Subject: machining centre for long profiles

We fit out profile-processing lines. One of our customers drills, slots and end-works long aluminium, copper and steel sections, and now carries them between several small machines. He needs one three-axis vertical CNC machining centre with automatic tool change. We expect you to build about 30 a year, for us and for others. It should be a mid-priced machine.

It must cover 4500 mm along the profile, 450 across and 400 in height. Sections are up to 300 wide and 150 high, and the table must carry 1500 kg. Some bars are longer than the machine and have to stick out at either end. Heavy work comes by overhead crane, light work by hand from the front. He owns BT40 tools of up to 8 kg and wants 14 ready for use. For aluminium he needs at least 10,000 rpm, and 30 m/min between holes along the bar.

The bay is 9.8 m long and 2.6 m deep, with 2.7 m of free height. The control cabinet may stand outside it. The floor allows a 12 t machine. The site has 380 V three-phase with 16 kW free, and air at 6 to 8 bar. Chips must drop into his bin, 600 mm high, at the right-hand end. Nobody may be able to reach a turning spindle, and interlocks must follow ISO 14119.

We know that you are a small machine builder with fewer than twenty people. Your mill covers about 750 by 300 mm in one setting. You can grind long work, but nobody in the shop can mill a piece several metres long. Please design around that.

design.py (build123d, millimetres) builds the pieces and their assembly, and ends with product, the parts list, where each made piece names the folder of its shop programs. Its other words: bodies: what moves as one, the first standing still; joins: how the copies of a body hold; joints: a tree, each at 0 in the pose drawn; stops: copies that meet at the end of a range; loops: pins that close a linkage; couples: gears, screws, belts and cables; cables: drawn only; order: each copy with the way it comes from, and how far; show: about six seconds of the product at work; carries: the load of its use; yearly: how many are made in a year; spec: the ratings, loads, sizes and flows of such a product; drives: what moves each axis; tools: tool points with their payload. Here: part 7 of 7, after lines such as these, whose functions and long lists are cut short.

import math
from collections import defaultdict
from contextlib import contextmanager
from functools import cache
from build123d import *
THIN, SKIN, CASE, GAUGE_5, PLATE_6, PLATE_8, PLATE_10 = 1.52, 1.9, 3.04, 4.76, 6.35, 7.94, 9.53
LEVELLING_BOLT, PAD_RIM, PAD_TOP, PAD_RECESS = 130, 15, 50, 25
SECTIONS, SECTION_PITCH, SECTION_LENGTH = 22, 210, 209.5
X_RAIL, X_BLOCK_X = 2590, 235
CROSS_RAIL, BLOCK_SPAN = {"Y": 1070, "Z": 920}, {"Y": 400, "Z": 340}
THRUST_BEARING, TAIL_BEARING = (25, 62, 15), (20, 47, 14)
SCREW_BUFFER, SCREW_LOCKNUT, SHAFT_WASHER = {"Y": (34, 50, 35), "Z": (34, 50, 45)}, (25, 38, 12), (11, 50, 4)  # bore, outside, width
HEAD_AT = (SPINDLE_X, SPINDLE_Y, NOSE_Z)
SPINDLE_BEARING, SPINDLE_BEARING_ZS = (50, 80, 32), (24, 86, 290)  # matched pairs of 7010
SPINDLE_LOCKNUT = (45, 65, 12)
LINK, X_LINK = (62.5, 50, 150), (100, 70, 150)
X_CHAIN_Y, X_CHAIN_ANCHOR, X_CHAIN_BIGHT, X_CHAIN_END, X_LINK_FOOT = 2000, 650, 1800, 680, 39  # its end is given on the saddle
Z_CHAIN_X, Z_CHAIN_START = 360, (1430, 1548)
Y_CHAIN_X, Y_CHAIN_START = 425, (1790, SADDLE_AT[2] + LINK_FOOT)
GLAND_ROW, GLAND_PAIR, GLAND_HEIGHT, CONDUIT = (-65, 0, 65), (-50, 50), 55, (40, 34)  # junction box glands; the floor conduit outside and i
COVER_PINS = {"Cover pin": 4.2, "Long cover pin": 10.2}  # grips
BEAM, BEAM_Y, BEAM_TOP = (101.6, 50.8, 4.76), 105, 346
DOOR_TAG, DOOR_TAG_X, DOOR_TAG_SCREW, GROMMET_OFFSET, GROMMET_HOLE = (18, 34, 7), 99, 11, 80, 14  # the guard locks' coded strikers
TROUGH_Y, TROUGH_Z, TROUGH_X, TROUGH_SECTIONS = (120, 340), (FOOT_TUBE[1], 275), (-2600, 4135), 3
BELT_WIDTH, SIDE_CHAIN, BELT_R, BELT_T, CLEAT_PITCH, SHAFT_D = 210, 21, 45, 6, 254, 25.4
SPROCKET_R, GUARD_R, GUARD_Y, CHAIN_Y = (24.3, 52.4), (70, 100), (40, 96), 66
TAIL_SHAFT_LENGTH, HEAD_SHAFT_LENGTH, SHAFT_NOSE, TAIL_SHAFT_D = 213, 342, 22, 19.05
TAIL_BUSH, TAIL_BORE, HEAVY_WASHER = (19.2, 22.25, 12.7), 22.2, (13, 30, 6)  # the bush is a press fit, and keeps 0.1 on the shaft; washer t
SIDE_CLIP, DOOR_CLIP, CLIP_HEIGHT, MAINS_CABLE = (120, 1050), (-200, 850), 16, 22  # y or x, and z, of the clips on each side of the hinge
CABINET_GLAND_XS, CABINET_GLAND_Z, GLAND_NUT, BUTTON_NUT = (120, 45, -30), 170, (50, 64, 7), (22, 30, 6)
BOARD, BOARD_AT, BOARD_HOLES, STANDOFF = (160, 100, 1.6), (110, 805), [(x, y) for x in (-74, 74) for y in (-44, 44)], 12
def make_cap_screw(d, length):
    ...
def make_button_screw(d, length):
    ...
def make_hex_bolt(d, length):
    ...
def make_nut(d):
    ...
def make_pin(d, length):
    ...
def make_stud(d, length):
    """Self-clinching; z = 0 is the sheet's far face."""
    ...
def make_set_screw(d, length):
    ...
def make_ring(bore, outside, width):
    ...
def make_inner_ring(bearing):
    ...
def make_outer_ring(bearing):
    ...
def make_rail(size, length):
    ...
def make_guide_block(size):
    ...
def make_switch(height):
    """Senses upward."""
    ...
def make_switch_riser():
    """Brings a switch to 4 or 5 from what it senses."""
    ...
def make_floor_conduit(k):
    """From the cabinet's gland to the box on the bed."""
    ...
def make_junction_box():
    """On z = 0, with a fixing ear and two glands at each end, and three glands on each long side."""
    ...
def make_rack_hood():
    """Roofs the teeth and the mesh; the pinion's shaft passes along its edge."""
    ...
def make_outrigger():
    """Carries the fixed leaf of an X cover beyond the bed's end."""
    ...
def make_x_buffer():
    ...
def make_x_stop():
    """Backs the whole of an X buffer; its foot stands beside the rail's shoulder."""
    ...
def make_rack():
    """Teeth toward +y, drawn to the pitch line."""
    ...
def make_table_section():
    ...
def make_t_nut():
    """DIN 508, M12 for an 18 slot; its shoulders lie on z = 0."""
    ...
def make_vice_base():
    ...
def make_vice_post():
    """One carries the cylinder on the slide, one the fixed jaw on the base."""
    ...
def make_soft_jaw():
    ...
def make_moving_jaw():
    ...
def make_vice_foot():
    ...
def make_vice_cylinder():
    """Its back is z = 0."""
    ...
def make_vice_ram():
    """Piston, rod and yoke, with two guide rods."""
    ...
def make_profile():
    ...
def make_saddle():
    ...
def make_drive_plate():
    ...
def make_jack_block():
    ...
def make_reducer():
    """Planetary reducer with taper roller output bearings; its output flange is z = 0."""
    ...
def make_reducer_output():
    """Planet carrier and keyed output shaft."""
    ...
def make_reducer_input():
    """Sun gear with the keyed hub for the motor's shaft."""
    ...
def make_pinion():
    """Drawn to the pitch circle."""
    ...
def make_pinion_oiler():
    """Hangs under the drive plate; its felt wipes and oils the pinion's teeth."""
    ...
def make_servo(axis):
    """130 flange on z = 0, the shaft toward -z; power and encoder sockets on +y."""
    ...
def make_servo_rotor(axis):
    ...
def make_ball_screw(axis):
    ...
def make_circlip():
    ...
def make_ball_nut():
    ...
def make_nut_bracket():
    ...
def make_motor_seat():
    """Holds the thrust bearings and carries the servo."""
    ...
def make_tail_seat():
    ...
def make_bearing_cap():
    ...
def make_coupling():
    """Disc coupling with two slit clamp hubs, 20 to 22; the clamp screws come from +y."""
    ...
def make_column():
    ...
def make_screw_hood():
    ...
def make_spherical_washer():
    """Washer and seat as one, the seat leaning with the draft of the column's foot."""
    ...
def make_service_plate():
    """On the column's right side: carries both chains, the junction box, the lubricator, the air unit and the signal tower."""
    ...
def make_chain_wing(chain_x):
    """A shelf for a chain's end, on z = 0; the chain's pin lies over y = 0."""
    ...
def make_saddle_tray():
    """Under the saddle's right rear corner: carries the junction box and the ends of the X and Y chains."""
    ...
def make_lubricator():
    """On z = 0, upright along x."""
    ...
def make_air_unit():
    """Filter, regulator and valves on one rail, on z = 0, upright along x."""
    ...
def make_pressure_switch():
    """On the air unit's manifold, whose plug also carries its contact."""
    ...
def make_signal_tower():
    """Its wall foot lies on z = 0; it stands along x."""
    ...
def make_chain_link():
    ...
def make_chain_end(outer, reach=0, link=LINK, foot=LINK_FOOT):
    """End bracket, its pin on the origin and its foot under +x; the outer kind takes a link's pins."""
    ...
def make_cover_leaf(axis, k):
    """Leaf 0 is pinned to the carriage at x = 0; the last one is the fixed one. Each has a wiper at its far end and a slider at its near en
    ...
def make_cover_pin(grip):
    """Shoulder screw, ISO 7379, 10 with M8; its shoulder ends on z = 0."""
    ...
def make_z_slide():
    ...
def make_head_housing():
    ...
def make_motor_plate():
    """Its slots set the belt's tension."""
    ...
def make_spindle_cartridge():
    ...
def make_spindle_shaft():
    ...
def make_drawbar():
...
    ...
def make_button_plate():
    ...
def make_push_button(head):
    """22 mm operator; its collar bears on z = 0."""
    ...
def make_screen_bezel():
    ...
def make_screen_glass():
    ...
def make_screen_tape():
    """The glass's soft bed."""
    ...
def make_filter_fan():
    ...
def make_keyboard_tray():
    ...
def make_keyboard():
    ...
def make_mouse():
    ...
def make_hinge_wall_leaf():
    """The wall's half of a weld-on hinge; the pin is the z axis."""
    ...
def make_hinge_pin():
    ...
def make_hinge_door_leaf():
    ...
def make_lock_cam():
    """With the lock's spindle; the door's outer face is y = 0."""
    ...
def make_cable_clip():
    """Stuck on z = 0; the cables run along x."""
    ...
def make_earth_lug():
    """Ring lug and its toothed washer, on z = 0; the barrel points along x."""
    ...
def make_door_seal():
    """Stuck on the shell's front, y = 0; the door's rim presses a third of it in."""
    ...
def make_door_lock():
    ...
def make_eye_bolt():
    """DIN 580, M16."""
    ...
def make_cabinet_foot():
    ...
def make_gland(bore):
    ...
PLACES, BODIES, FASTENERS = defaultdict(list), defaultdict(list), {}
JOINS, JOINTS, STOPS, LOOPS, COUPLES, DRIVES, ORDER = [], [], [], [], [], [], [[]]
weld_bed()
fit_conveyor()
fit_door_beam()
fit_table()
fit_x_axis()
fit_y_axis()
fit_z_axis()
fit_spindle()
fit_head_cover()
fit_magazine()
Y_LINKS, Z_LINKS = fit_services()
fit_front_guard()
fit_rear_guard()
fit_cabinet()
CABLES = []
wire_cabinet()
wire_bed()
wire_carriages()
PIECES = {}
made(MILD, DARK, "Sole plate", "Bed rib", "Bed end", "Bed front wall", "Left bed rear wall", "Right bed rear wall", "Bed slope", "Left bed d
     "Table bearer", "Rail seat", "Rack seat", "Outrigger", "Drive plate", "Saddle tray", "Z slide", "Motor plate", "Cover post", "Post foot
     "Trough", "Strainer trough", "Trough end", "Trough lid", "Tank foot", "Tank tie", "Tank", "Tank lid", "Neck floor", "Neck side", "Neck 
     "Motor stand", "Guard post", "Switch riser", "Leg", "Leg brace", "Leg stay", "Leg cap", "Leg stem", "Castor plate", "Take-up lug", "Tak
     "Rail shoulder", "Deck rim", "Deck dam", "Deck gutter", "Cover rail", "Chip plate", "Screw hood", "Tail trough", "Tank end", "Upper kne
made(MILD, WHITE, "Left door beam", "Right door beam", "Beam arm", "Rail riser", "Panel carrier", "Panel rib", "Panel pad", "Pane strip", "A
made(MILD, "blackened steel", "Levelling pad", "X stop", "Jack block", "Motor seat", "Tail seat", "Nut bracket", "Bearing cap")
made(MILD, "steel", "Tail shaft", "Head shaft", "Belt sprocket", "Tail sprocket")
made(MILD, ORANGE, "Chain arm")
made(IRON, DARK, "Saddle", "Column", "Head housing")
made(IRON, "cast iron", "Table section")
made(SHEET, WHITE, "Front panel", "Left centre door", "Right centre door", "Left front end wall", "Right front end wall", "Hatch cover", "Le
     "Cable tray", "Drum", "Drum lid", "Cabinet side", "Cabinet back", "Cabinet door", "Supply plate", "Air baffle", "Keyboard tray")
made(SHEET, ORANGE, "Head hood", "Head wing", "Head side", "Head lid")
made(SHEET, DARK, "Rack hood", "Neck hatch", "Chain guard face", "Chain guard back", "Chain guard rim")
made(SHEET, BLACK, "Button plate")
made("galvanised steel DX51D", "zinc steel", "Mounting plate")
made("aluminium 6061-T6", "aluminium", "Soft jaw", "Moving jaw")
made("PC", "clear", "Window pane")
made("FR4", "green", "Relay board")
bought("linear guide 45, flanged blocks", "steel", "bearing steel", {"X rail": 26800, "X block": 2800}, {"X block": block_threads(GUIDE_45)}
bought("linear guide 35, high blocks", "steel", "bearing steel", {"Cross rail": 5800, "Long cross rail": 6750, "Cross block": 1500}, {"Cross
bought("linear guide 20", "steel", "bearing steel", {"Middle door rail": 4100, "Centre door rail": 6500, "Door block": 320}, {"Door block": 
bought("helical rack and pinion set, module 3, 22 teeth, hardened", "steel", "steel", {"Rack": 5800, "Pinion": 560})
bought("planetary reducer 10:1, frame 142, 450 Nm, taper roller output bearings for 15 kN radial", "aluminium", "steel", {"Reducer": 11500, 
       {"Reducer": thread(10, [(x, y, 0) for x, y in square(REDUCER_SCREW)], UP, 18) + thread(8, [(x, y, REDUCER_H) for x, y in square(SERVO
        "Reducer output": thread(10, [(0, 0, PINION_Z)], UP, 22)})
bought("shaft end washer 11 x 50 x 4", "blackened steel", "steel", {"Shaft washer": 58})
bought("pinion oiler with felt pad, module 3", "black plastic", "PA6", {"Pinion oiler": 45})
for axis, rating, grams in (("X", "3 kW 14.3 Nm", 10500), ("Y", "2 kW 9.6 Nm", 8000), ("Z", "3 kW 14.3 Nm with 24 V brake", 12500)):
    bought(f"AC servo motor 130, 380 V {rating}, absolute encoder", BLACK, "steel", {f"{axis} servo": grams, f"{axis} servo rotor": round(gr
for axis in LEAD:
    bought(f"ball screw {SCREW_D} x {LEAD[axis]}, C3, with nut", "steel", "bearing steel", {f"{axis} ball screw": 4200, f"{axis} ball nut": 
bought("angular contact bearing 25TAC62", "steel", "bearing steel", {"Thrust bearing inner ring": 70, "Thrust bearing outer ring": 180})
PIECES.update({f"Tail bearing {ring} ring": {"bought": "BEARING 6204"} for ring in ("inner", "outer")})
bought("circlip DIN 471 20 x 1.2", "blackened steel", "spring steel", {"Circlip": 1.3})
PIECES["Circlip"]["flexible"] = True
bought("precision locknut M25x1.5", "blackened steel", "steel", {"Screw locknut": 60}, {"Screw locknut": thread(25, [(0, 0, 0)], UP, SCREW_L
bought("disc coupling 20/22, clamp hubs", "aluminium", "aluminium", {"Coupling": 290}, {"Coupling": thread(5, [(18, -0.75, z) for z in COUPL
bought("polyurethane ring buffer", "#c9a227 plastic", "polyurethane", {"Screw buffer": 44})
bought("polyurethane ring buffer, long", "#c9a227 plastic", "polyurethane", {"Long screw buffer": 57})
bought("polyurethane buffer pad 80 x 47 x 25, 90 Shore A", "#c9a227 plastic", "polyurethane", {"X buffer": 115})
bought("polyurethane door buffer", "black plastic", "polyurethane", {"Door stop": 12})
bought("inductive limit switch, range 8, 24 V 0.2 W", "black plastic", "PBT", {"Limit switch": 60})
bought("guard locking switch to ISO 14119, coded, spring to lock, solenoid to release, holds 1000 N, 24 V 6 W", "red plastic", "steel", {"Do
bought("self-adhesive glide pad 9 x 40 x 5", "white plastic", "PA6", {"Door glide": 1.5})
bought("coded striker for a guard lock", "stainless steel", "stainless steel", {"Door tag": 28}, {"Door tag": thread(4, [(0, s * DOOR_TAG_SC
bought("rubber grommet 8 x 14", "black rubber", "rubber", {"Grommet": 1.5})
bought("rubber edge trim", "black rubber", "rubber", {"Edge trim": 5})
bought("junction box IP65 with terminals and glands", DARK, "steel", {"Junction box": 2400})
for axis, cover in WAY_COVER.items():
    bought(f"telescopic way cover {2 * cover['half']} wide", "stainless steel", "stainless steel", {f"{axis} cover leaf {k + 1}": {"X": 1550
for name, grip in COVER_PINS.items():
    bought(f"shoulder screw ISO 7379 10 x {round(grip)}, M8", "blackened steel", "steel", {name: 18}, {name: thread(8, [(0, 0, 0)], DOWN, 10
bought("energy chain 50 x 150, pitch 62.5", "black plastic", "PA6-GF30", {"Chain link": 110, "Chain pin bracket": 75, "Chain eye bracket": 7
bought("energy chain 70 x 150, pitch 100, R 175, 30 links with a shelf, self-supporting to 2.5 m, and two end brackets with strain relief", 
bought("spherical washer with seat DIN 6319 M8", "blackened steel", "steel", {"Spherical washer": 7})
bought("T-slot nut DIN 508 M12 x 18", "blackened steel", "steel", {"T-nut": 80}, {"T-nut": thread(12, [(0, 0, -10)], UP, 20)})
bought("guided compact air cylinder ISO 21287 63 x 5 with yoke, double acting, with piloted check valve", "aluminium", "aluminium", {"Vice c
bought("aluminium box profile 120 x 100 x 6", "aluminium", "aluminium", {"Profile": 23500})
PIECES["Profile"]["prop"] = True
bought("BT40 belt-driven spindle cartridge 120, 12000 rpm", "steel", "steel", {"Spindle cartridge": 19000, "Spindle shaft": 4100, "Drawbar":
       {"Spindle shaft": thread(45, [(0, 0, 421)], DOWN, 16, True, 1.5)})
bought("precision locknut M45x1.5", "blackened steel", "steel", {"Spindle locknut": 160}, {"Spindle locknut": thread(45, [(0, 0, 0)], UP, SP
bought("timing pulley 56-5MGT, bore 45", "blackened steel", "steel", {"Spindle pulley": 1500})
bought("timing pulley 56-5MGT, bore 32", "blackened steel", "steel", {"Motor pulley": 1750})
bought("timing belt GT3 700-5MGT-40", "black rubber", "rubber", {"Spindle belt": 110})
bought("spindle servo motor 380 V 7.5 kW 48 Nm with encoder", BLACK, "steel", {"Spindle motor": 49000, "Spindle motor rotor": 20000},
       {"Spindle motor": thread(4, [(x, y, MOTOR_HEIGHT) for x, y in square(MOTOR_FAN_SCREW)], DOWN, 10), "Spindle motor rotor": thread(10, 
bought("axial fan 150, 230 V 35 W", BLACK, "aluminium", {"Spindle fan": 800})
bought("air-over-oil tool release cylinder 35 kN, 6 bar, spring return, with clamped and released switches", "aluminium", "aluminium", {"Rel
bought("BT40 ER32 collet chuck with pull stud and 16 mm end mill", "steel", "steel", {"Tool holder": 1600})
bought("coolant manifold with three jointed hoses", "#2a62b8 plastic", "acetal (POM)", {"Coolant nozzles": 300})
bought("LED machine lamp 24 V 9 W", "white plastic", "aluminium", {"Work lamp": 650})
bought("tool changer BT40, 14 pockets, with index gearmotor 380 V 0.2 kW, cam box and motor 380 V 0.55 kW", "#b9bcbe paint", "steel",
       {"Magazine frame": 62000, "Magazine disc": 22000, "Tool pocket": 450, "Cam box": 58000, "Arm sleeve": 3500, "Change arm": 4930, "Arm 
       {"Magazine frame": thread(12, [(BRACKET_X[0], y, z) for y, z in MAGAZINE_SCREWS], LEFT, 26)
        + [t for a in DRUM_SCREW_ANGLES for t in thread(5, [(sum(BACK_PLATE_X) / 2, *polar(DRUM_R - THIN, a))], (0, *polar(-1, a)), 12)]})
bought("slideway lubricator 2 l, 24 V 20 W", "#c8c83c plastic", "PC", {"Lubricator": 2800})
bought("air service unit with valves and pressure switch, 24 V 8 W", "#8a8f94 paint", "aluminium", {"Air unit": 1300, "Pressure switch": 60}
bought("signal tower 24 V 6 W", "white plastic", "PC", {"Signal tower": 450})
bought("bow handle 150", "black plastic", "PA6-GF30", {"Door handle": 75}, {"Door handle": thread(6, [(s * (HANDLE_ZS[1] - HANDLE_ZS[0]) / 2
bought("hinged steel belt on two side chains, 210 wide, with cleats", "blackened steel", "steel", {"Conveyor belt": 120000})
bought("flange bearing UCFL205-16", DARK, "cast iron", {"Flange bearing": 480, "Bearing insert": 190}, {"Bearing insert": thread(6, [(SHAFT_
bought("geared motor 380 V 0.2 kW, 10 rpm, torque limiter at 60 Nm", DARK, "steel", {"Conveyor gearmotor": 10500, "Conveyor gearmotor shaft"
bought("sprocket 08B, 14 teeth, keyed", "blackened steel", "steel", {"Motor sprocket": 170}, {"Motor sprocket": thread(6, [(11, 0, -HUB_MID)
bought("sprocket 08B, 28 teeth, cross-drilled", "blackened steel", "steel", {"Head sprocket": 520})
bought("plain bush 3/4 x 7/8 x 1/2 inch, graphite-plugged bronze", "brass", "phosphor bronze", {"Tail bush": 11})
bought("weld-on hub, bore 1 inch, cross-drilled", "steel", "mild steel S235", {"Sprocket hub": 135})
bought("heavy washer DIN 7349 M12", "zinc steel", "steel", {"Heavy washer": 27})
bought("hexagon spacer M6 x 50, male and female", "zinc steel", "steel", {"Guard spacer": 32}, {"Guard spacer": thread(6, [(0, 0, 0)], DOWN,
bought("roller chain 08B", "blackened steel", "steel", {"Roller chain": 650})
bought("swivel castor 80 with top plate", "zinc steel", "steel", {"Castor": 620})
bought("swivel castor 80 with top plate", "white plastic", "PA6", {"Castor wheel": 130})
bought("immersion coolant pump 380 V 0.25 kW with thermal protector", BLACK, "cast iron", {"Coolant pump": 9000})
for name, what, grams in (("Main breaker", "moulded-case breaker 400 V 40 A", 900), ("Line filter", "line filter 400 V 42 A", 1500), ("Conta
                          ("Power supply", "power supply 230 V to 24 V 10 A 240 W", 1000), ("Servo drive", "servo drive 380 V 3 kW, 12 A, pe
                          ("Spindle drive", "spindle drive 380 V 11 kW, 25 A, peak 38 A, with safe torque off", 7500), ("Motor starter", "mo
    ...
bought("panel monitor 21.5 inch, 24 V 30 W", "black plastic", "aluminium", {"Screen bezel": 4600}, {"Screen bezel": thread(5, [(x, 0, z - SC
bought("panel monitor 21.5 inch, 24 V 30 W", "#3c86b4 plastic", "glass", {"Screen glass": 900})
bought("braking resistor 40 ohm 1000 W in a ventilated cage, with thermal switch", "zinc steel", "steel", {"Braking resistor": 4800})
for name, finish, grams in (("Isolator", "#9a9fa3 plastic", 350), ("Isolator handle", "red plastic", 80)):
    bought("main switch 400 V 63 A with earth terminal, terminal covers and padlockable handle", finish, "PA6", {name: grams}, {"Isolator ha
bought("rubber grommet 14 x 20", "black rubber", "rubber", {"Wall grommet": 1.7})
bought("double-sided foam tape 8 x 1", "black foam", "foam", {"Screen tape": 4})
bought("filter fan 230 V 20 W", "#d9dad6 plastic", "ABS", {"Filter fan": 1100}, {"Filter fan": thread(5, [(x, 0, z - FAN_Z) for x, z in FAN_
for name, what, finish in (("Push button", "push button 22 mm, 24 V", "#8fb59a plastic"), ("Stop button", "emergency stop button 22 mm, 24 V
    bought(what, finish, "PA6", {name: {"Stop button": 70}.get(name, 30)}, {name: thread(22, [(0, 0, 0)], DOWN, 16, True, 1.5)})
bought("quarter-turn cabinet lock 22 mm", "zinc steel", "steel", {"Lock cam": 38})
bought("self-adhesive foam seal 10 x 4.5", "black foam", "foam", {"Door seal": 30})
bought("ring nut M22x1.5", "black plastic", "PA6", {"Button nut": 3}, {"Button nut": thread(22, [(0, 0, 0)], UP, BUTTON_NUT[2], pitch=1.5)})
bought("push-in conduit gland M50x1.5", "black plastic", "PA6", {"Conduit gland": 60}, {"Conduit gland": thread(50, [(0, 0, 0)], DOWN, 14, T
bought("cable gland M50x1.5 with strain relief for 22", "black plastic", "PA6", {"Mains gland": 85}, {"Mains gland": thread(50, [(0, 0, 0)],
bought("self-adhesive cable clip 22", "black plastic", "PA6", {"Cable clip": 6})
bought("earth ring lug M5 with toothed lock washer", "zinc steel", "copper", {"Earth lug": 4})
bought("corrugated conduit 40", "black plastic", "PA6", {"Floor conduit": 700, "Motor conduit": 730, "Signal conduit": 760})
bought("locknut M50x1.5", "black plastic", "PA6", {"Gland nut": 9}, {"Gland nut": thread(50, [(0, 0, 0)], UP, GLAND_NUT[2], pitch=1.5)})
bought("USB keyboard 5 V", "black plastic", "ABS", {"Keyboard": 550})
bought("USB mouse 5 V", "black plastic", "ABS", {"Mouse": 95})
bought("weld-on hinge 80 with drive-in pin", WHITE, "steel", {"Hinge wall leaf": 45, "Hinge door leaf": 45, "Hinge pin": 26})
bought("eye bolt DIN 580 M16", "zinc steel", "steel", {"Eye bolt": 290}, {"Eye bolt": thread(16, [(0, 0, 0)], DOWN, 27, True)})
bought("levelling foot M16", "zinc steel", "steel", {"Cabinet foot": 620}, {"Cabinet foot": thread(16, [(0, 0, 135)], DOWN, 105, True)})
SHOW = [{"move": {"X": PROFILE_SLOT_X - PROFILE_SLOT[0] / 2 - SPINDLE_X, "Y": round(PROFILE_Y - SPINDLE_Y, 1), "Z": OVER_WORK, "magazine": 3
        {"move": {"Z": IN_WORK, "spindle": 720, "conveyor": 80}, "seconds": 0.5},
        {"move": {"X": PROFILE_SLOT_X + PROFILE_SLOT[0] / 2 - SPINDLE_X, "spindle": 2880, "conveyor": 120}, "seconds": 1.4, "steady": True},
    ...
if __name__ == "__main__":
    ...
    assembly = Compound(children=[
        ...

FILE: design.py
        *[at * make_tank_foot() for at in PLACES["Tank foot"]],  # Tank foot
        *[at * make_tank_tie() for at in PLACES["Tank tie"]],  # Tank tie
        *[at * make_neck_floor() for at in PLACES["Neck floor"]],  # Neck floor
        *[at * make_neck_side() for at in PLACES["Neck side"]],  # Neck side
        *[at * make_track_bar() for at in PLACES["Track bar"]],  # Track bar
        *[at * make_knee_track() for at in PLACES["Knee track"]],  # Knee track
        *[at * make_knee_guide(1) for at in PLACES["Upper knee guide"]],  # Upper knee guide
        *[at * make_knee_guide(-1) for at in PLACES["Lower knee guide"]],  # Lower knee guide
        *[at * make_tail_shaft() for at in PLACES["Tail shaft"]],  # Tail shaft
        *[at * make_belt_sprocket(TAIL_SHAFT_D) for at in PLACES["Tail sprocket"]],  # Tail sprocket
        *[at * make_tail_plate() for at in PLACES["Tail plate"]],  # Tail plate
        *[at * make_ring(*TAIL_BUSH) for at in PLACES["Tail bush"]],  # Tail bush
        *[at * make_trough_end() for at in PLACES["Trough end"]],  # Trough end
        *[at * make_belt_sprocket(SHAFT_D) for at in PLACES["Belt sprocket"]],  # Belt sprocket
        *[at * make_sprocket_hub() for at in PLACES["Sprocket hub"]],  # Sprocket hub
        *[at * make_head_shaft() for at in PLACES["Head shaft"]],  # Head shaft
        *[at * make_take_up_guide() for at in PLACES["Take-up guide"]],  # Take-up guide
        *[at * make_take_up_lug() for at in PLACES["Take-up lug"]],  # Take-up lug
        *[at * make_guard_post() for at in PLACES["Guard post"]],  # Guard post
        *[at * make_conveyor_belt() for at in PLACES["Conveyor belt"]],  # Conveyor belt
        *[at * make_neck_cover() for at in PLACES["Neck cover"]],  # Neck cover
        *[at * make_neck_hatch() for at in PLACES["Neck hatch"]],  # Neck hatch
        *[at * make_trough_lid() for at in PLACES["Trough lid"]],  # Trough lid
        *[at * make_motor_stand() for at in PLACES["Motor stand"]],  # Motor stand
        *[at * make_leg() for at in PLACES["Leg"]],  # Leg
        *[at * make_leg_tube(TROUGH_Y[1] - TROUGH_Y[0]) for at in PLACES["Leg brace"]],  # Leg brace
        *[at * make_leg_stay() for at in PLACES["Leg stay"]],  # Leg stay
        *[at * make_leg_cap() for at in PLACES["Leg cap"]],  # Leg cap
        *[at * make_leg_stem() for at in PLACES["Leg stem"]],  # Leg stem
        *[at * make_castor_plate() for at in PLACES["Castor plate"]],  # Castor plate
        *[at * make_tank() for at in PLACES["Tank"]],  # Tank
        *[at * make_tank_end() for at in PLACES["Tank end"]],  # Tank end

        *[at * make_tank_lid() for at in PLACES["Tank lid"]],  # Tank lid
        *[at * make_take_up_plate() for at in PLACES["Take-up plate"]],  # Take-up plate
        *[at * make_flange_bearing() for at in PLACES["Flange bearing"]],  # Flange bearing
        *[at * make_bearing_insert() for at in PLACES["Bearing insert"]],  # Bearing insert
        *[at * make_ring(*HEAVY_WASHER) for at in PLACES["Heavy washer"]],  # Heavy washer
        *[at * make_gearmotor() for at in PLACES["Conveyor gearmotor"]],  # Conveyor gearmotor
        *[at * make_gearmotor_shaft() for at in PLACES["Conveyor gearmotor shaft"]],  # Conveyor gearmotor shaft
        *[at * make_chain_guard_back() for at in PLACES["Chain guard back"]],  # Chain guard back
        *[at * make_guard_spacer() for at in PLACES["Guard spacer"]],  # Guard spacer
        *[at * make_chain_sprocket(SPROCKET_R[0], 22, 14, keyed=True) for at in PLACES["Motor sprocket"]],  # Motor sprocket
        *[at * make_chain_sprocket(SPROCKET_R[1], SHAFT_D, 28, keyed=False) for at in PLACES["Head sprocket"]],  # Head sprocket
        *[at * make_roller_chain() for at in PLACES["Roller chain"]],  # Roller chain
        *[at * make_chain_guard_face() for at in PLACES["Chain guard face"]],  # Chain guard face
        *[at * make_chain_guard_rim() for at in PLACES["Chain guard rim"]],  # Chain guard rim
        *[at * make_castor() for at in PLACES["Castor"]],  # Castor
        *[at * make_castor_wheel() for at in PLACES["Castor wheel"]],  # Castor wheel
        *[at * make_coolant_pump() for at in PLACES["Coolant pump"]],  # Coolant pump
        *[at * make_chip_plate() for at in PLACES["Chip plate"]],  # Chip plate
        *[at * make_door_beam(-1) for at in PLACES["Left door beam"]],  # Left door beam
        *[at * make_door_beam(1) for at in PLACES["Right door beam"]],  # Right door beam
        *[at * make_beam_arm() for at in PLACES["Beam arm"]],  # Beam arm
        *[at * make_rail_riser() for at in PLACES["Rail riser"]],  # Rail riser
        *[at * make_apron() for at in PLACES["Apron"]],  # Apron
        *[at * make_apron_hanger() for at in PLACES["Apron hanger"]],  # Apron hanger
        *[at * make_door_rail(1) for at in PLACES["Middle door rail"]],  # Middle door rail
        *[at * make_guide_block(20) for at in PLACES["Door block"]],  # Door block
        *[at * make_door_stop() for at in PLACES["Door stop"]],  # Door stop
        *[at * make_door_rail(2) for at in PLACES["Centre door rail"]],  # Centre door rail
        *[at * make_grommet(GROMMET_HOLE, BEAM[2]) for at in PLACES["Grommet"]],  # Grommet
        *[at * make_door_switch() for at in PLACES["Door switch"]],  # Door switch
        *[at * make_door_bolt() for at in PLACES["Door bolt"]],  # Door bolt
        *[at * make_carrier(2) for at in PLACES["Centre door carrier"]],  # Centre door carrier
        *[at * make_door_tag() for at in PLACES["Door tag"]],  # Door tag
        *[at * make_switch_riser() for at in PLACES["Switch riser"]],  # Switch riser
        *[at * make_carrier(1) for at in PLACES["Middle door carrier"]],  # Middle door carrier
        *[at * make_carrier(0) for at in PLACES["Panel carrier"]],  # Panel carrier
        *[at * make_rail_hood() for at in PLACES["Rail hood"]],  # Rail hood
        *[at * make_table_section() for at in PLACES["Table section"]],  # Table section
        *[at * make_t_nut() for at in PLACES["T-nut"]],  # T-nut
        *[at * make_vice_base() for at in PLACES["Vice base"]],  # Vice base
        *[at * make_vice_post() for at in PLACES["Vice post"]],  # Vice post
        *[at * make_vice_foot() for at in PLACES["Vice foot"]],  # Vice foot
        *[at * make_soft_jaw() for at in PLACES["Soft jaw"]],  # Soft jaw
        *[at * make_moving_jaw() for at in PLACES["Moving jaw"]],  # Moving jaw
        *[at * make_vice_cylinder() for at in PLACES["Vice cylinder"]],  # Vice cylinder
        *[at * make_vice_ram() for at in PLACES["Vice ram"]],  # Vice ram
        *[at * make_profile() for at in PLACES["Profile"]],  # Profile
        *[at * make_rail(45, X_RAIL) for at in PLACES["X rail"]],  # X rail
        *[at * make_guide_block(45) for at in PLACES["X block"]],  # X block
        *[at * make_x_stop() for at in PLACES["X stop"]],  # X stop
        *[at * make_x_buffer() for at in PLACES["X buffer"]],  # X buffer
        *[at * make_rack() for at in PLACES["Rack"]],  # Rack
        *[at * make_rack_hood() for at in PLACES["Rack hood"]],  # Rack hood
        *[at * make_outrigger() for at in PLACES["Outrigger"]],  # Outrigger
        *[at * make_switch(32) for at in PLACES["Limit switch"]],  # Limit switch
        *[at * make_earth_lug() for at in PLACES["Earth lug"]],  # Earth lug
        *[at * make_junction_box() for at in PLACES["Junction box"]],  # Junction box
        *[at * make_air_unit() for at in PLACES["Air unit"]],  # Air unit
        *[at * make_pressure_switch() for at in PLACES["Pressure switch"]],  # Pressure switch
        *[at * make_saddle() for at in PLACES["Saddle"]],  # Saddle
        *[at * make_drive_plate() for at in PLACES["Drive plate"]],  # Drive plate
        *[at * make_reducer_output() for at in PLACES["Reducer output"]],  # Reducer output
        *[at * make_reducer_input() for at in PLACES["Reducer input"]],  # Reducer input
        *[at * make_reducer() for at in PLACES["Reducer"]],  # Reducer
        *[at * make_pinion() for at in PLACES["Pinion"]],  # Pinion
        *[at * make_pinion_oiler() for at in PLACES["Pinion oiler"]],  # Pinion oiler
        *[at * make_ring(*SHAFT_WASHER) for at in PLACES["Shaft washer"]],  # Shaft washer
        *[at * make_servo("X") for at in PLACES["X servo"]],  # X servo
        *[at * make_servo_rotor("X") for at in PLACES["X servo rotor"]],  # X servo rotor
        *[at * make_jack_block() for at in PLACES["Jack block"]],  # Jack block
        *[at * make_saddle_tray() for at in PLACES["Saddle tray"]],  # Saddle tray
        *[at * make_cover_leaf("X", 0) for at in PLACES["X cover leaf 1"]],  # X cover leaf 1
        *[at * make_cover_leaf("X", 1) for at in PLACES["X cover leaf 2"]],  # X cover leaf 2
        *[at * make_cover_leaf("X", 2) for at in PLACES["X cover leaf 3"]],  # X cover leaf 3
        *[at * make_cover_leaf("X", 3) for at in PLACES["X cover leaf 4"]],  # X cover leaf 4
        *[at * make_cover_leaf("X", 4) for at in PLACES["X cover leaf 5"]],  # X cover leaf 5
        *[at * make_cover_leaf("X", 5) for at in PLACES["X cover leaf 6"]],  # X cover leaf 6
        *[at * make_cover_leaf("X", 6) for at in PLACES["X cover leaf 7"]],  # X cover leaf 7
        *[at * make_cover_pin(COVER_PINS["Long cover pin"]) for at in PLACES["Long cover pin"]],  # Long cover pin
        *[at * make_rail(35, CROSS_RAIL["Z"]) for at in PLACES["Cross rail"]],  # Cross rail
        *[at * make_rail(35, CROSS_RAIL["Y"]) for at in PLACES["Long cross rail"]],  # Long cross rail
        *[at * make_guide_block(35) for at in PLACES["Cross block"]],  # Cross block
        *[at * make_tail_seat() for at in PLACES["Tail seat"]],  # Tail seat
        *[at * make_outer_ring(TAIL_BEARING) for at in PLACES["Tail bearing outer ring"]],  # Tail bearing outer ring
        *[at * make_inner_ring(TAIL_BEARING) for at in PLACES["Tail bearing inner ring"]],  # Tail bearing inner ring
        *[at * make_ring(*SCREW_BUFFER["Y"]) for at in PLACES["Screw buffer"]],  # Screw buffer
        *[at * make_cover_leaf("Y", 0) for at in PLACES["Y cover leaf 1"]],  # Y cover leaf 1
        *[at * make_cover_leaf("Y", 1) for at in PLACES["Y cover leaf 2"]],  # Y cover leaf 2
        *[at * make_cover_leaf("Y", 2) for at in PLACES["Y cover leaf 3"]],  # Y cover leaf 3
        *[at * make_cover_leaf("Y", 3) for at in PLACES["Y cover leaf 4"]],  # Y cover leaf 4
        *[at * make_cover_leaf("Y", 4) for at in PLACES["Y cover leaf 5"]],  # Y cover leaf 5
        *[at * make_cover_leaf("Y", 5) for at in PLACES["Y cover leaf 6"]],  # Y cover leaf 6
        *[at * make_column() for at in PLACES["Column"]],  # Column
        *[at * make_screw_hood() for at in PLACES["Screw hood"]],  # Screw hood
        *[at * make_nut_bracket() for at in PLACES["Nut bracket"]],  # Nut bracket
        *[at * make_spherical_washer() for at in PLACES["Spherical washer"]],  # Spherical washer
        *[at * make_cover_pin(COVER_PINS["Cover pin"]) for at in PLACES["Cover pin"]],  # Cover pin
        *[at * make_ball_screw("Y") for at in PLACES["Y ball screw"]],  # Y ball screw
        *[at * make_circlip() for at in PLACES["Circlip"]],  # Circlip
        *[at * make_ball_nut() for at in PLACES["Y ball nut"]],  # Y ball nut
        *[at * make_motor_seat() for at in PLACES["Motor seat"]],  # Motor seat
        *[at * make_inner_ring(THRUST_BEARING) for at in PLACES["Thrust bearing inner ring"]],  # Thrust bearing inner ring
        *[at * make_outer_ring(THRUST_BEARING) for at in PLACES["Thrust bearing outer ring"]],  # Thrust bearing outer ring
        *[at * make_bearing_cap() for at in PLACES["Bearing cap"]],  # Bearing cap
        *[at * make_ring(*SCREW_BUFFER["Z"]) for at in PLACES["Long screw buffer"]],  # Long screw buffer
        *[at * make_ring(*SCREW_LOCKNUT) for at in PLACES["Screw locknut"]],  # Screw locknut
        *[at * make_coupling() for at in PLACES["Coupling"]],  # Coupling
        *[at * make_servo("Y") for at in PLACES["Y servo"]],  # Y servo
        *[at * make_servo_rotor("Y") for at in PLACES["Y servo rotor"]],  # Y servo rotor
        *[at * make_cover_leaf("Z", 0) for at in PLACES["Z cover leaf 1"]],  # Z cover leaf 1
        *[at * make_cover_leaf("Z", 1) for at in PLACES["Z cover leaf 2"]],  # Z cover leaf 2
        *[at * make_cover_leaf("Z", 2) for at in PLACES["Z cover leaf 3"]],  # Z cover leaf 3
        *[at * make_cover_leaf("Z", 3) for at in PLACES["Z cover leaf 4"]],  # Z cover leaf 4
        *[at * make_cover_leaf("Z", 4) for at in PLACES["Z cover leaf 5"]],  # Z cover leaf 5
        *[at * make_cover_leaf("Z", 5) for at in PLACES["Z cover leaf 6"]],  # Z cover leaf 6
        *[at * make_z_slide() for at in PLACES["Z slide"]],  # Z slide
        *[at * make_head_housing() for at in PLACES["Head housing"]],  # Head housing
        *[at * make_ball_screw("Z") for at in PLACES["Z ball screw"]],  # Z ball screw
        *[at * make_ball_nut() for at in PLACES["Z ball nut"]],  # Z ball nut
        *[at * make_servo("Z") for at in PLACES["Z servo"]],  # Z servo
        *[at * make_servo_rotor("Z") for at in PLACES["Z servo rotor"]],  # Z servo rotor
        *[at * make_spindle_shaft() for at in PLACES["Spindle shaft"]],  # Spindle shaft
        *[at * make_drawbar() for at in PLACES["Drawbar"]],  # Drawbar
        *[at * make_spindle_cartridge() for at in PLACES["Spindle cartridge"]],  # Spindle cartridge
        *[at * make_disc_springs() for at in PLACES["Disc springs"]],  # Disc springs
        *[at * make_outer_ring(SPINDLE_BEARING) for at in PLACES["Spindle bearing outer rings"]],  # Spindle bearing outer rings
        *[at * make_inner_ring(SPINDLE_BEARING) for at in PLACES["Spindle bearing inner rings"]],  # Spindle bearing inner rings
        *[at * make_pulley(45) for at in PLACES["Spindle pulley"]],  # Spindle pulley
        *[at * make_ring(*SPINDLE_LOCKNUT) for at in PLACES["Spindle locknut"]],  # Spindle locknut
        *[at * make_spindle_belt() for at in PLACES["Spindle belt"]],  # Spindle belt
        *[at * make_motor_plate() for at in PLACES["Motor plate"]],  # Motor plate
        *[at * make_spindle_motor() for at in PLACES["Spindle motor"]],  # Spindle motor
        *[at * make_spindle_motor_rotor() for at in PLACES["Spindle motor rotor"]],  # Spindle motor rotor
        *[at * make_pulley(32) for at in PLACES["Motor pulley"]],  # Motor pulley
        *[at * make_spindle_fan() for at in PLACES["Spindle fan"]],  # Spindle fan
        *[at * make_release_cylinder() for at in PLACES["Release cylinder"]],  # Release cylinder
        *[at * make_release_ram() for at in PLACES["Release ram"]],  # Release ram
        *[at * make_release_switch() for at in PLACES["Release switch"]],  # Release switch
        *[at * make_cover_post() for at in PLACES["Cover post"]],  # Cover post
        *[at * make_post_foot() for at in PLACES["Post foot"]],  # Post foot
        *[at * make_coolant_nozzles() for at in PLACES["Coolant nozzles"]],  # Coolant nozzles
        *[at * make_work_lamp() for at in PLACES["Work lamp"]],  # Work lamp
        *[at * make_tool_holder() for at in PLACES["Tool holder"]],  # Tool holder
        *[at * make_head_side() for at in PLACES["Head side"]],  # Head side
        *[at * make_head_wing() for at in PLACES["Head wing"]],  # Head wing
        *[at * make_edge_trim() for at in PLACES["Edge trim"]],  # Edge trim
        *[at * make_head_hood() for at in PLACES["Head hood"]],  # Head hood
        *[at * make_head_lid() for at in PLACES["Head lid"]],  # Head lid
        *[at * make_chain_arm() for at in PLACES["Chain arm"]],  # Chain arm
        *[at * make_magazine_frame() for at in PLACES["Magazine frame"]],  # Magazine frame
        *[at * make_magazine_disc() for at in PLACES["Magazine disc"]],  # Magazine disc
        *[at * make_cam_box() for at in PLACES["Cam box"]],  # Cam box
        *[at * make_tool_pocket() for at in PLACES["Tool pocket"]],  # Tool pocket
        *[at * make_arm_sleeve() for at in PLACES["Arm sleeve"]],  # Arm sleeve
        *[at * make_change_arm() for at in PLACES["Change arm"]],  # Change arm
        *[at * make_arm_latch() for at in PLACES["Arm latch"]],  # Arm latch
        *[at * make_drum() for at in PLACES["Drum"]],  # Drum
        *[at * make_drum_lid() for at in PLACES["Drum lid"]],  # Drum lid
        *[at * make_magazine_bracket() for at in PLACES["Magazine bracket"]],  # Magazine bracket
        *[at * make_service_plate() for at in PLACES["Service plate"]],  # Service plate
        *[at * make_chain_wing(Y_CHAIN_X) for at in PLACES["Y chain wing"]],  # Y chain wing
        *[at * make_chain_wing(Z_CHAIN_X) for at in PLACES["Z chain wing"]],  # Z chain wing
        *[at * make_lubricator() for at in PLACES["Lubricator"]],  # Lubricator
        *[at * make_signal_tower() for at in PLACES["Signal tower"]],  # Signal tower
        *[at * make_chain_link() for at in PLACES["Chain link"]],  # Chain link
        *[at * make_chain_end(outer=False) for at in PLACES["Chain pin bracket"]],  # Chain pin bracket
        *[at * make_chain_end(outer=True) for at in PLACES["Chain eye bracket"]],  # Chain eye bracket
        *[at * make_chain_end(outer=True, reach=LINK[0]) for at in PLACES["Long chain eye bracket"]],  # Long chain eye bracket
        *[at * make_front_panel() for at in PLACES["Front panel"]],  # Front panel
        *[at * make_panel_rib() for at in PLACES["Panel rib"]],  # Panel rib
        *[at * make_panel_pad() for at in PLACES["Panel pad"]],  # Panel pad
        *[at * make_window_pane() for at in PLACES["Window pane"]],  # Window pane
        *[at * make_pane_strip() for at in PLACES["Pane strip"]],  # Pane strip
        *[at * make_front_end_wall(-1) for at in PLACES["Left front end wall"]],  # Left front end wall
        *[at * make_front_end_wall(1) for at in PLACES["Right front end wall"]],  # Right front end wall
        *[at * make_hatch_cover() for at in PLACES["Hatch cover"]],  # Hatch cover
        *[at * make_centre_door(-1) for at in PLACES["Left centre door"]],  # Left centre door
        *[at * make_door_handle() for at in PLACES["Door handle"]],  # Door handle
        *[at * make_door_glide() for at in PLACES["Door glide"]],  # Door glide
        *[at * make_centre_door(1) for at in PLACES["Right centre door"]],  # Right centre door
        *[at * make_rear_arm() for at in PLACES["Rear arm"]],  # Rear arm
        *[at * make_rear_arm_foot() for at in PLACES["Rear arm foot"]],  # Rear arm foot
        *[at * make_cable_tray() for at in PLACES["Cable tray"]],  # Cable tray
        *[at * make_chain_end(False, link=X_LINK, foot=X_LINK_FOOT) for at in PLACES["X chain fixed end"]],  # X chain fixed end
        *[at * make_chain_end(True, link=X_LINK, foot=X_LINK_FOOT) for at in PLACES["X chain moving end"]],  # X chain moving end
        *[at * make_rear_panel() for at in PLACES["Rear panel"]],  # Rear panel
        *[at * make_rear_end_wall(-1) for at in PLACES["Left rear end wall"]],  # Left rear end wall
        *[at * make_rear_end_wall(1) for at in PLACES["Right rear end wall"]],  # Right rear end wall
        *[at * make_floor_conduit(0) for at in PLACES["Floor conduit"]],  # Floor conduit
        *[at * make_floor_conduit(1) for at in PLACES["Motor conduit"]],  # Motor conduit
        *[at * make_floor_conduit(2) for at in PLACES["Signal conduit"]],  # Signal conduit
        *[at * make_cabinet_deck(roof=False) for at in PLACES["Cabinet floor"]],  # Cabinet floor
        *[at * make_cabinet_side() for at in PLACES["Cabinet side"]],  # Cabinet side
        *[at * make_hinge_wall_leaf() for at in PLACES["Hinge wall leaf"]],  # Hinge wall leaf
        *[at * make_mounting_plate() for at in PLACES["Mounting plate"]],  # Mounting plate
        *[at * make_air_baffle() for at in PLACES["Air baffle"]],  # Air baffle
        *[at * make_cabinet_deck(roof=True) for at in PLACES["Cabinet roof"]],  # Cabinet roof
        *[at * make_cabinet_back() for at in PLACES["Cabinet back"]],  # Cabinet back
        *[at * make_supply_plate() for at in PLACES["Supply plate"]],  # Supply plate
        *[at * make_cabinet_foot() for at in PLACES["Cabinet foot"]],  # Cabinet foot
        *[at * make_gland(MAINS_CABLE) for at in PLACES["Mains gland"]],  # Mains gland
        *[at * make_gland(CONDUIT[0]) for at in PLACES["Conduit gland"]],  # Conduit gland
        *[at * make_ring(*GLAND_NUT) for at in PLACES["Gland nut"]],  # Gland nut
        *[at * make_eye_bolt() for at in PLACES["Eye bolt"]],  # Eye bolt
        *[at * make_switchgear("Main breaker") for at in PLACES["Main breaker"]],  # Main breaker
        *[at * make_isolator() for at in PLACES["Isolator"]],  # Isolator
        *[at * make_isolator_handle() for at in PLACES["Isolator handle"]],  # Isolator handle
        *[at * make_switchgear("Line filter") for at in PLACES["Line filter"]],  # Line filter
        *[at * make_switchgear("Contactor") for at in PLACES["Contactor"]],  # Contactor
        *[at * make_switchgear("Safety relay") for at in PLACES["Safety relay"]],  # Safety relay
        *[at * make_switchgear("Power supply") for at in PLACES["Power supply"]],  # Power supply
        *[at * make_switchgear("Servo drive") for at in PLACES["Servo drive"]],  # Servo drive
        *[at * make_switchgear("CNC unit") for at in PLACES["CNC unit"]],  # CNC unit
        *[at * make_switchgear("Spindle drive") for at in PLACES["Spindle drive"]],  # Spindle drive
        *[at * make_switchgear("Motor starter") for at in PLACES["Motor starter"]],  # Motor starter
        *[at * make_switchgear("Standstill monitor") for at in PLACES["Standstill monitor"]],  # Standstill monitor
        *[at * make_switchgear("Starter breaker") for at in PLACES["Starter breaker"]],  # Starter breaker
        *[at * make_switchgear("Cam motor starter") for at in PLACES["Cam motor starter"]],  # Cam motor starter
        *[at * make_switchgear("Transformer") for at in PLACES["Transformer"]],  # Transformer
        *[at * make_switchgear("Control breaker") for at in PLACES["Control breaker"]],  # Control breaker
        *[at * make_switchgear("Drive breaker") for at in PLACES["Drive breaker"]],  # Drive breaker
        *[at * make_braking_resistor() for at in PLACES["Braking resistor"]],  # Braking resistor
        *[at * make_grommet(20.5, THIN) for at in PLACES["Wall grommet"]],  # Wall grommet
        *[at * make_switchgear("Terminal strip") for at in PLACES["Terminal strip"]],  # Terminal strip
        *[at * make_relay_board() for at in PLACES["Relay board"]],  # Relay board
        *[at * make_door_seal() for at in PLACES["Door seal"]],  # Door seal
        *[at * make_cable_clip() for at in PLACES["Cable clip"]],  # Cable clip
        *[at * make_lock_cam() for at in PLACES["Lock cam"]],  # Lock cam
        *[at * make_cabinet_door() for at in PLACES["Cabinet door"]],  # Cabinet door
        *[at * make_hinge_door_leaf() for at in PLACES["Hinge door leaf"]],  # Hinge door leaf
        *[at * make_screen_bezel() for at in PLACES["Screen bezel"]],  # Screen bezel
        *[at * make_screen_tape() for at in PLACES["Screen tape"]],  # Screen tape
        *[at * make_screen_glass() for at in PLACES["Screen glass"]],  # Screen glass
        *[at * make_filter_fan() for at in PLACES["Filter fan"]],  # Filter fan
        *[at * make_button_plate() for at in PLACES["Button plate"]],  # Button plate
        *[at * make_push_button(22) for at in PLACES["Push button"]],  # Push button
        *[at * make_ring(*BUTTON_NUT) for at in PLACES["Button nut"]],  # Button nut
        *[at * make_push_button(40) for at in PLACES["Stop button"]],  # Stop button
        *[at * make_door_lock() for at in PLACES["Door lock"]],  # Door lock
        *[at * make_keyboard_tray() for at in PLACES["Keyboard tray"]],  # Keyboard tray
        *[at * make_hinge_pin() for at in PLACES["Hinge pin"]],  # Hinge pin
        *[at * make_keyboard() for at in PLACES["Keyboard"]],  # Keyboard
        *[at * make_mouse() for at in PLACES["Mouse"]],  # Mouse
        *[at * make_nut(24) for at in PLACES["Nut M24"]],  # Nut M24
        *[at * make_hex_bolt(24, LEVELLING_BOLT) for at in PLACES["Levelling bolt"]],  # Levelling bolt
        *[at * make_ring(8.4, 16, 1.6) for at in PLACES["Washer M8"]],  # Washer M8
        *[at * make_cap_screw(8, 25) for at in PLACES["Cap screw M8x25"]],  # Cap screw M8x25
        *[at * make_nut(8) for at in PLACES["Nut M8"]],  # Nut M8
        *[at * make_cap_screw(12, 30) for at in PLACES["Cap screw M12x30"]],  # Cap screw M12x30
        *[at * make_set_screw(6, 6) for at in PLACES["Set screw M6x6"]],  # Set screw M6x6
        *[at * make_nut(10) for at in PLACES["Nut M10"]],  # Nut M10
        *[at * make_hex_bolt(10, 120) for at in PLACES["Take-up screw"]],  # Take-up screw
        *[at * make_pin(8, 40) for at in PLACES["Dowel 8x40"]],  # Dowel 8x40
        *[at * make_button_screw(6, 12) for at in PLACES["Button screw M6x12"]],  # Button screw M6x12
        *[at * make_button_screw(6, 10) for at in PLACES["Button screw M6x10"]],  # Button screw M6x10
        *[at * make_cap_screw(6, 16) for at in PLACES["Cap screw M6x16"]],  # Cap screw M6x16
        *[at * make_cap_screw(12, 25) for at in PLACES["Cap screw M12x25"]],  # Cap screw M12x25
        *[at * make_cap_screw(5, 16) for at in PLACES["Cap screw M5x16"]],  # Cap screw M5x16
        *[at * make_cap_screw(4, 12) for at in PLACES["Cap screw M4x12"]],  # Cap screw M4x12
        *[at * make_button_screw(5, 10) for at in PLACES["Button screw M5x10"]],  # Button screw M5x10
        *[at * make_cap_screw(4, 20) for at in PLACES["Cap screw M4x20"]],  # Cap screw M4x20
        *[at * make_button_screw(5, 8) for at in PLACES["Button screw M5x8"]],  # Button screw M5x8
        *[at * make_cap_screw(12, 35) for at in PLACES["Cap screw M12x35"]],  # Cap screw M12x35
        *[at * make_cap_screw(12, 60) for at in PLACES["Cap screw M12x60"]],  # Cap screw M12x60
        *[at * make_cap_screw(12, 45) for at in PLACES["Cap screw M12x45"]],  # Cap screw M12x45
        *[at * make_cap_screw(8, 30) for at in PLACES["Cap screw M8x30"]],  # Cap screw M8x30
        *[at * make_cap_screw(12, 40) for at in PLACES["Cap screw M12x40"]],  # Cap screw M12x40
        *[at * make_cap_screw(10, 70) for at in PLACES["Cap screw M10x70"]],  # Cap screw M10x70
        *[at * make_cap_screw(10, 35) for at in PLACES["Cap screw M10x35"]],  # Cap screw M10x35
        *[at * make_cap_screw(5, 10) for at in PLACES["Cap screw M5x10"]],  # Cap screw M5x10
        *[at * make_cap_screw(6, 12) for at in PLACES["Cap screw M6x12"]],  # Cap screw M6x12
        *[at * make_cap_screw(10, 20) for at in PLACES["Cap screw M10x20"]],  # Cap screw M10x20
        *[at * make_ring(13, 24, 2.5) for at in PLACES["Washer M12"]],  # Washer M12
        *[at * make_hex_bolt(8, 40) for at in PLACES["Jack screw"]],  # Jack screw
        *[at * make_cap_screw(8, 16) for at in PLACES["Cap screw M8x16"]],  # Cap screw M8x16
        *[at * make_cap_screw(10, 45) for at in PLACES["Cap screw M10x45"]],  # Cap screw M10x45
        *[at * make_cap_screw(8, 65) for at in PLACES["Cap screw M8x65"]],  # Cap screw M8x65
        *[at * make_cap_screw(8, 60) for at in PLACES["Cap screw M8x60"]],  # Cap screw M8x60
        *[at * make_cap_screw(6, 20) for at in PLACES["Cap screw M6x20"]],  # Cap screw M6x20
        *[at * make_pin(10, 50) for at in PLACES["Dowel 10x50"]],  # Dowel 10x50
        *[at * make_cap_screw(8, 40) for at in PLACES["Cap screw M8x40"]],  # Cap screw M8x40
        *[at * make_cap_screw(10, 30) for at in PLACES["Cap screw M10x30"]],  # Cap screw M10x30
        *[at * make_ring(10.5, 20, 2) for at in PLACES["Washer M10"]],  # Washer M10
        *[at * make_cap_screw(10, 40) for at in PLACES["Cap screw M10x40"]],  # Cap screw M10x40
        *[at * make_cap_screw(6, 35) for at in PLACES["Cap screw M6x35"]],  # Cap screw M6x35
        *[at * make_button_screw(5, 12) for at in PLACES["Button screw M5x12"]],  # Button screw M5x12
        *[at * make_button_screw(6, 16) for at in PLACES["Button screw M6x16"]],  # Button screw M6x16
        *[at * make_nut(6) for at in PLACES["Nut M6"]],  # Nut M6
        *[at * make_nut(5) for at in PLACES["Nut M5"]],  # Nut M5
        *[at * make_stud(5, 10) for at in PLACES["Stud M5x10"]],  # Stud M5x10
        *[at * make_nut(16) for at in PLACES["Nut M16"]],  # Nut M16
        *[at * make_ring(3, 4.2, STANDOFF) for at in PLACES["Standoff"]],  # Standoff
        *[at * make_button_screw(3, 6) for at in PLACES["Button screw M3x6"]],  # Button screw M3x6
        *[at * make_stud(5, 15) for at in PLACES["Stud M5x15"]],  # Stud M5x15
        *[at * make_cap_screw(12, 220) for at in PLACES["Cap screw M12x220"]],  # Cap screw M12x220
        *[at * make_cap_screw(8, 35) for at in PLACES["Cap screw M8x35"]],  # Cap screw M8x35
        *[at * make_cap_screw(8, 20) for at in PLACES["Cap screw M8x20"]],  # Cap screw M8x20
        *[at * make_button_screw(5, 16) for at in PLACES["Button screw M5x16"]],  # Button screw M5x16
        *[at * make_button_screw(4, 16) for at in PLACES["Button screw M4x16"]],  # Button screw M4x16
        *[at * make_cap_screw(8, 50) for at in PLACES["Cap screw M8x50"]],  # Cap screw M8x50
        *[at * make_button_screw(5, 6) for at in PLACES["Button screw M5x6"]],  # Button screw M5x6
        *[at * make_button_screw(8, 12) for at in PLACES["Button screw M8x12"]],  # Button screw M8x12
    ])

product = {
    "name": "Heavy profile machining centre, 4500 travel",
    "yearly": 30,

    "pieces": {**PIECES, **FASTENERS},
    "bodies": dict(BODIES),
    "joins": JOINS,  # every screw on what moves or turns goes in with medium threadlocker
    "joints": sorted(JOINTS, key=lambda j: j["name"] not in ("X", "Y", "Z")),
    "stops": STOPS,
    "loops": LOOPS,
    "couples": COUPLES,
    "drives": DRIVES,
    "tools": [{"on": "Spindle shaft-1", "at": list(HEAD_AT), "payload_kg": 8}],
    # Supply rails
    #   380 V, three phases and earth, 32 A: mains cable, lockable main switch on the back, breaker 40 A, line filter; then two contactors in series feed the spindle drive,
    #     by a 25 A breaker the servo drives, and by a 6 A breaker the four starters, each with its own motor protective breaker
    #   230 V, 2.7 A: control transformer with a 4 A breaker on each side; feeds the 24 V supply, the filter fan and the spindle motor's fan
    #   24 V, 10 A: power supply; feeds CNC, monitor, safety relay, standstill monitor, contactor coils, guard locks (1 A), relay board (3 A), switches, valves, lamp, towers and lubricator
    #   earth: the strip's bar is screwed to the mounting plate, which is welded to the shell; a lead to the door's stud, one to the bed's screw, and a core in every motor lead
    #   air, 6 bar: unit on the bed's left end; feeds both sides of the vices, whose check valves keep the grip if it fails, and the column's unit for tool release and pocket
    # Loads. All pass the terminal strip, one of the three floor conduits (servos, other motors, signals) and the bed's box; those that travel go on by the X chain to the saddle's box, or by the X and Y chains to the column's.
    #   X servo 3 kW, peak 25 A, and its encoder: servo drive 1 (peak 36 A); 4 x 2.5 and encoder lead from the saddle's box
    #   Y servo 2 kW, peak 17 A, and its encoder: servo drive 2; the same leads from the saddle's box
    #   Z servo 3 kW, peak 25 A, its encoder and its brake (0.9 A): servo drive 3 and relay K1; leads from the column's box
    #   spindle motor 7.5 kW, peak 28 A, its encoder and fan: spindle drive (peak 38 A) with the braking resistor outside the cabinet; 4 x 6 with a pair for the fan, and encoder lead, through the Z chain
    #   cam motor 1.5 A and magazine motor 0.6 A, their brakes and count switches: starters 1 and 2, CNC inputs; one lead from the column's box
    #   coolant pump 0.75 A and conveyor motor 0.6 A: starters 3 and 4, by relays K3 and K4; a lead each from the bed's box
    #   tool release valve: relay K2; vice valves, lubricator, work lamp and two signal towers: CNC outputs; leads from the nearest box
    #   six limit switches: CNC inputs; leads from the nearest box. Five push buttons, keyboard and mouse: CNC, by the door's leads
    #   tool clamped and tool released switches, two air pressure switches: CNC inputs, by leads through the Z chain and the air units' leads. The spindle starts only clamped, the arm plunges only released, and under 5 bar the cycle stops
    #   stop button, the four guard locks' contacts and the resistor's thermal switch: both channels of the safety relay. Its instant contacts make the CNC and all drives brake (the spindle's 29 kJ take 2.5 s);
    #     after 4 s its delayed ones take the drives' torque off, and drop both contactors and the relay board's supply, so that the Z brake closes. The contactors' mirror contacts lie in its reset loop
    #   four guard lock solenoids, 0.25 A each: released only through the standstill monitor, once the contactors have dropped and the spindle stands; without power the doors stay locked
    "cables": CABLES,
    "order": ORDER[0],
    "show": SHOW,
    "carries": [{"on": [f"Table section-{k + 1}" for k in range(SECTIONS)], "newtons": 15000}],
    "spec": {"grams": 10_300_000, "volts": 380, "watts": 16000},
}
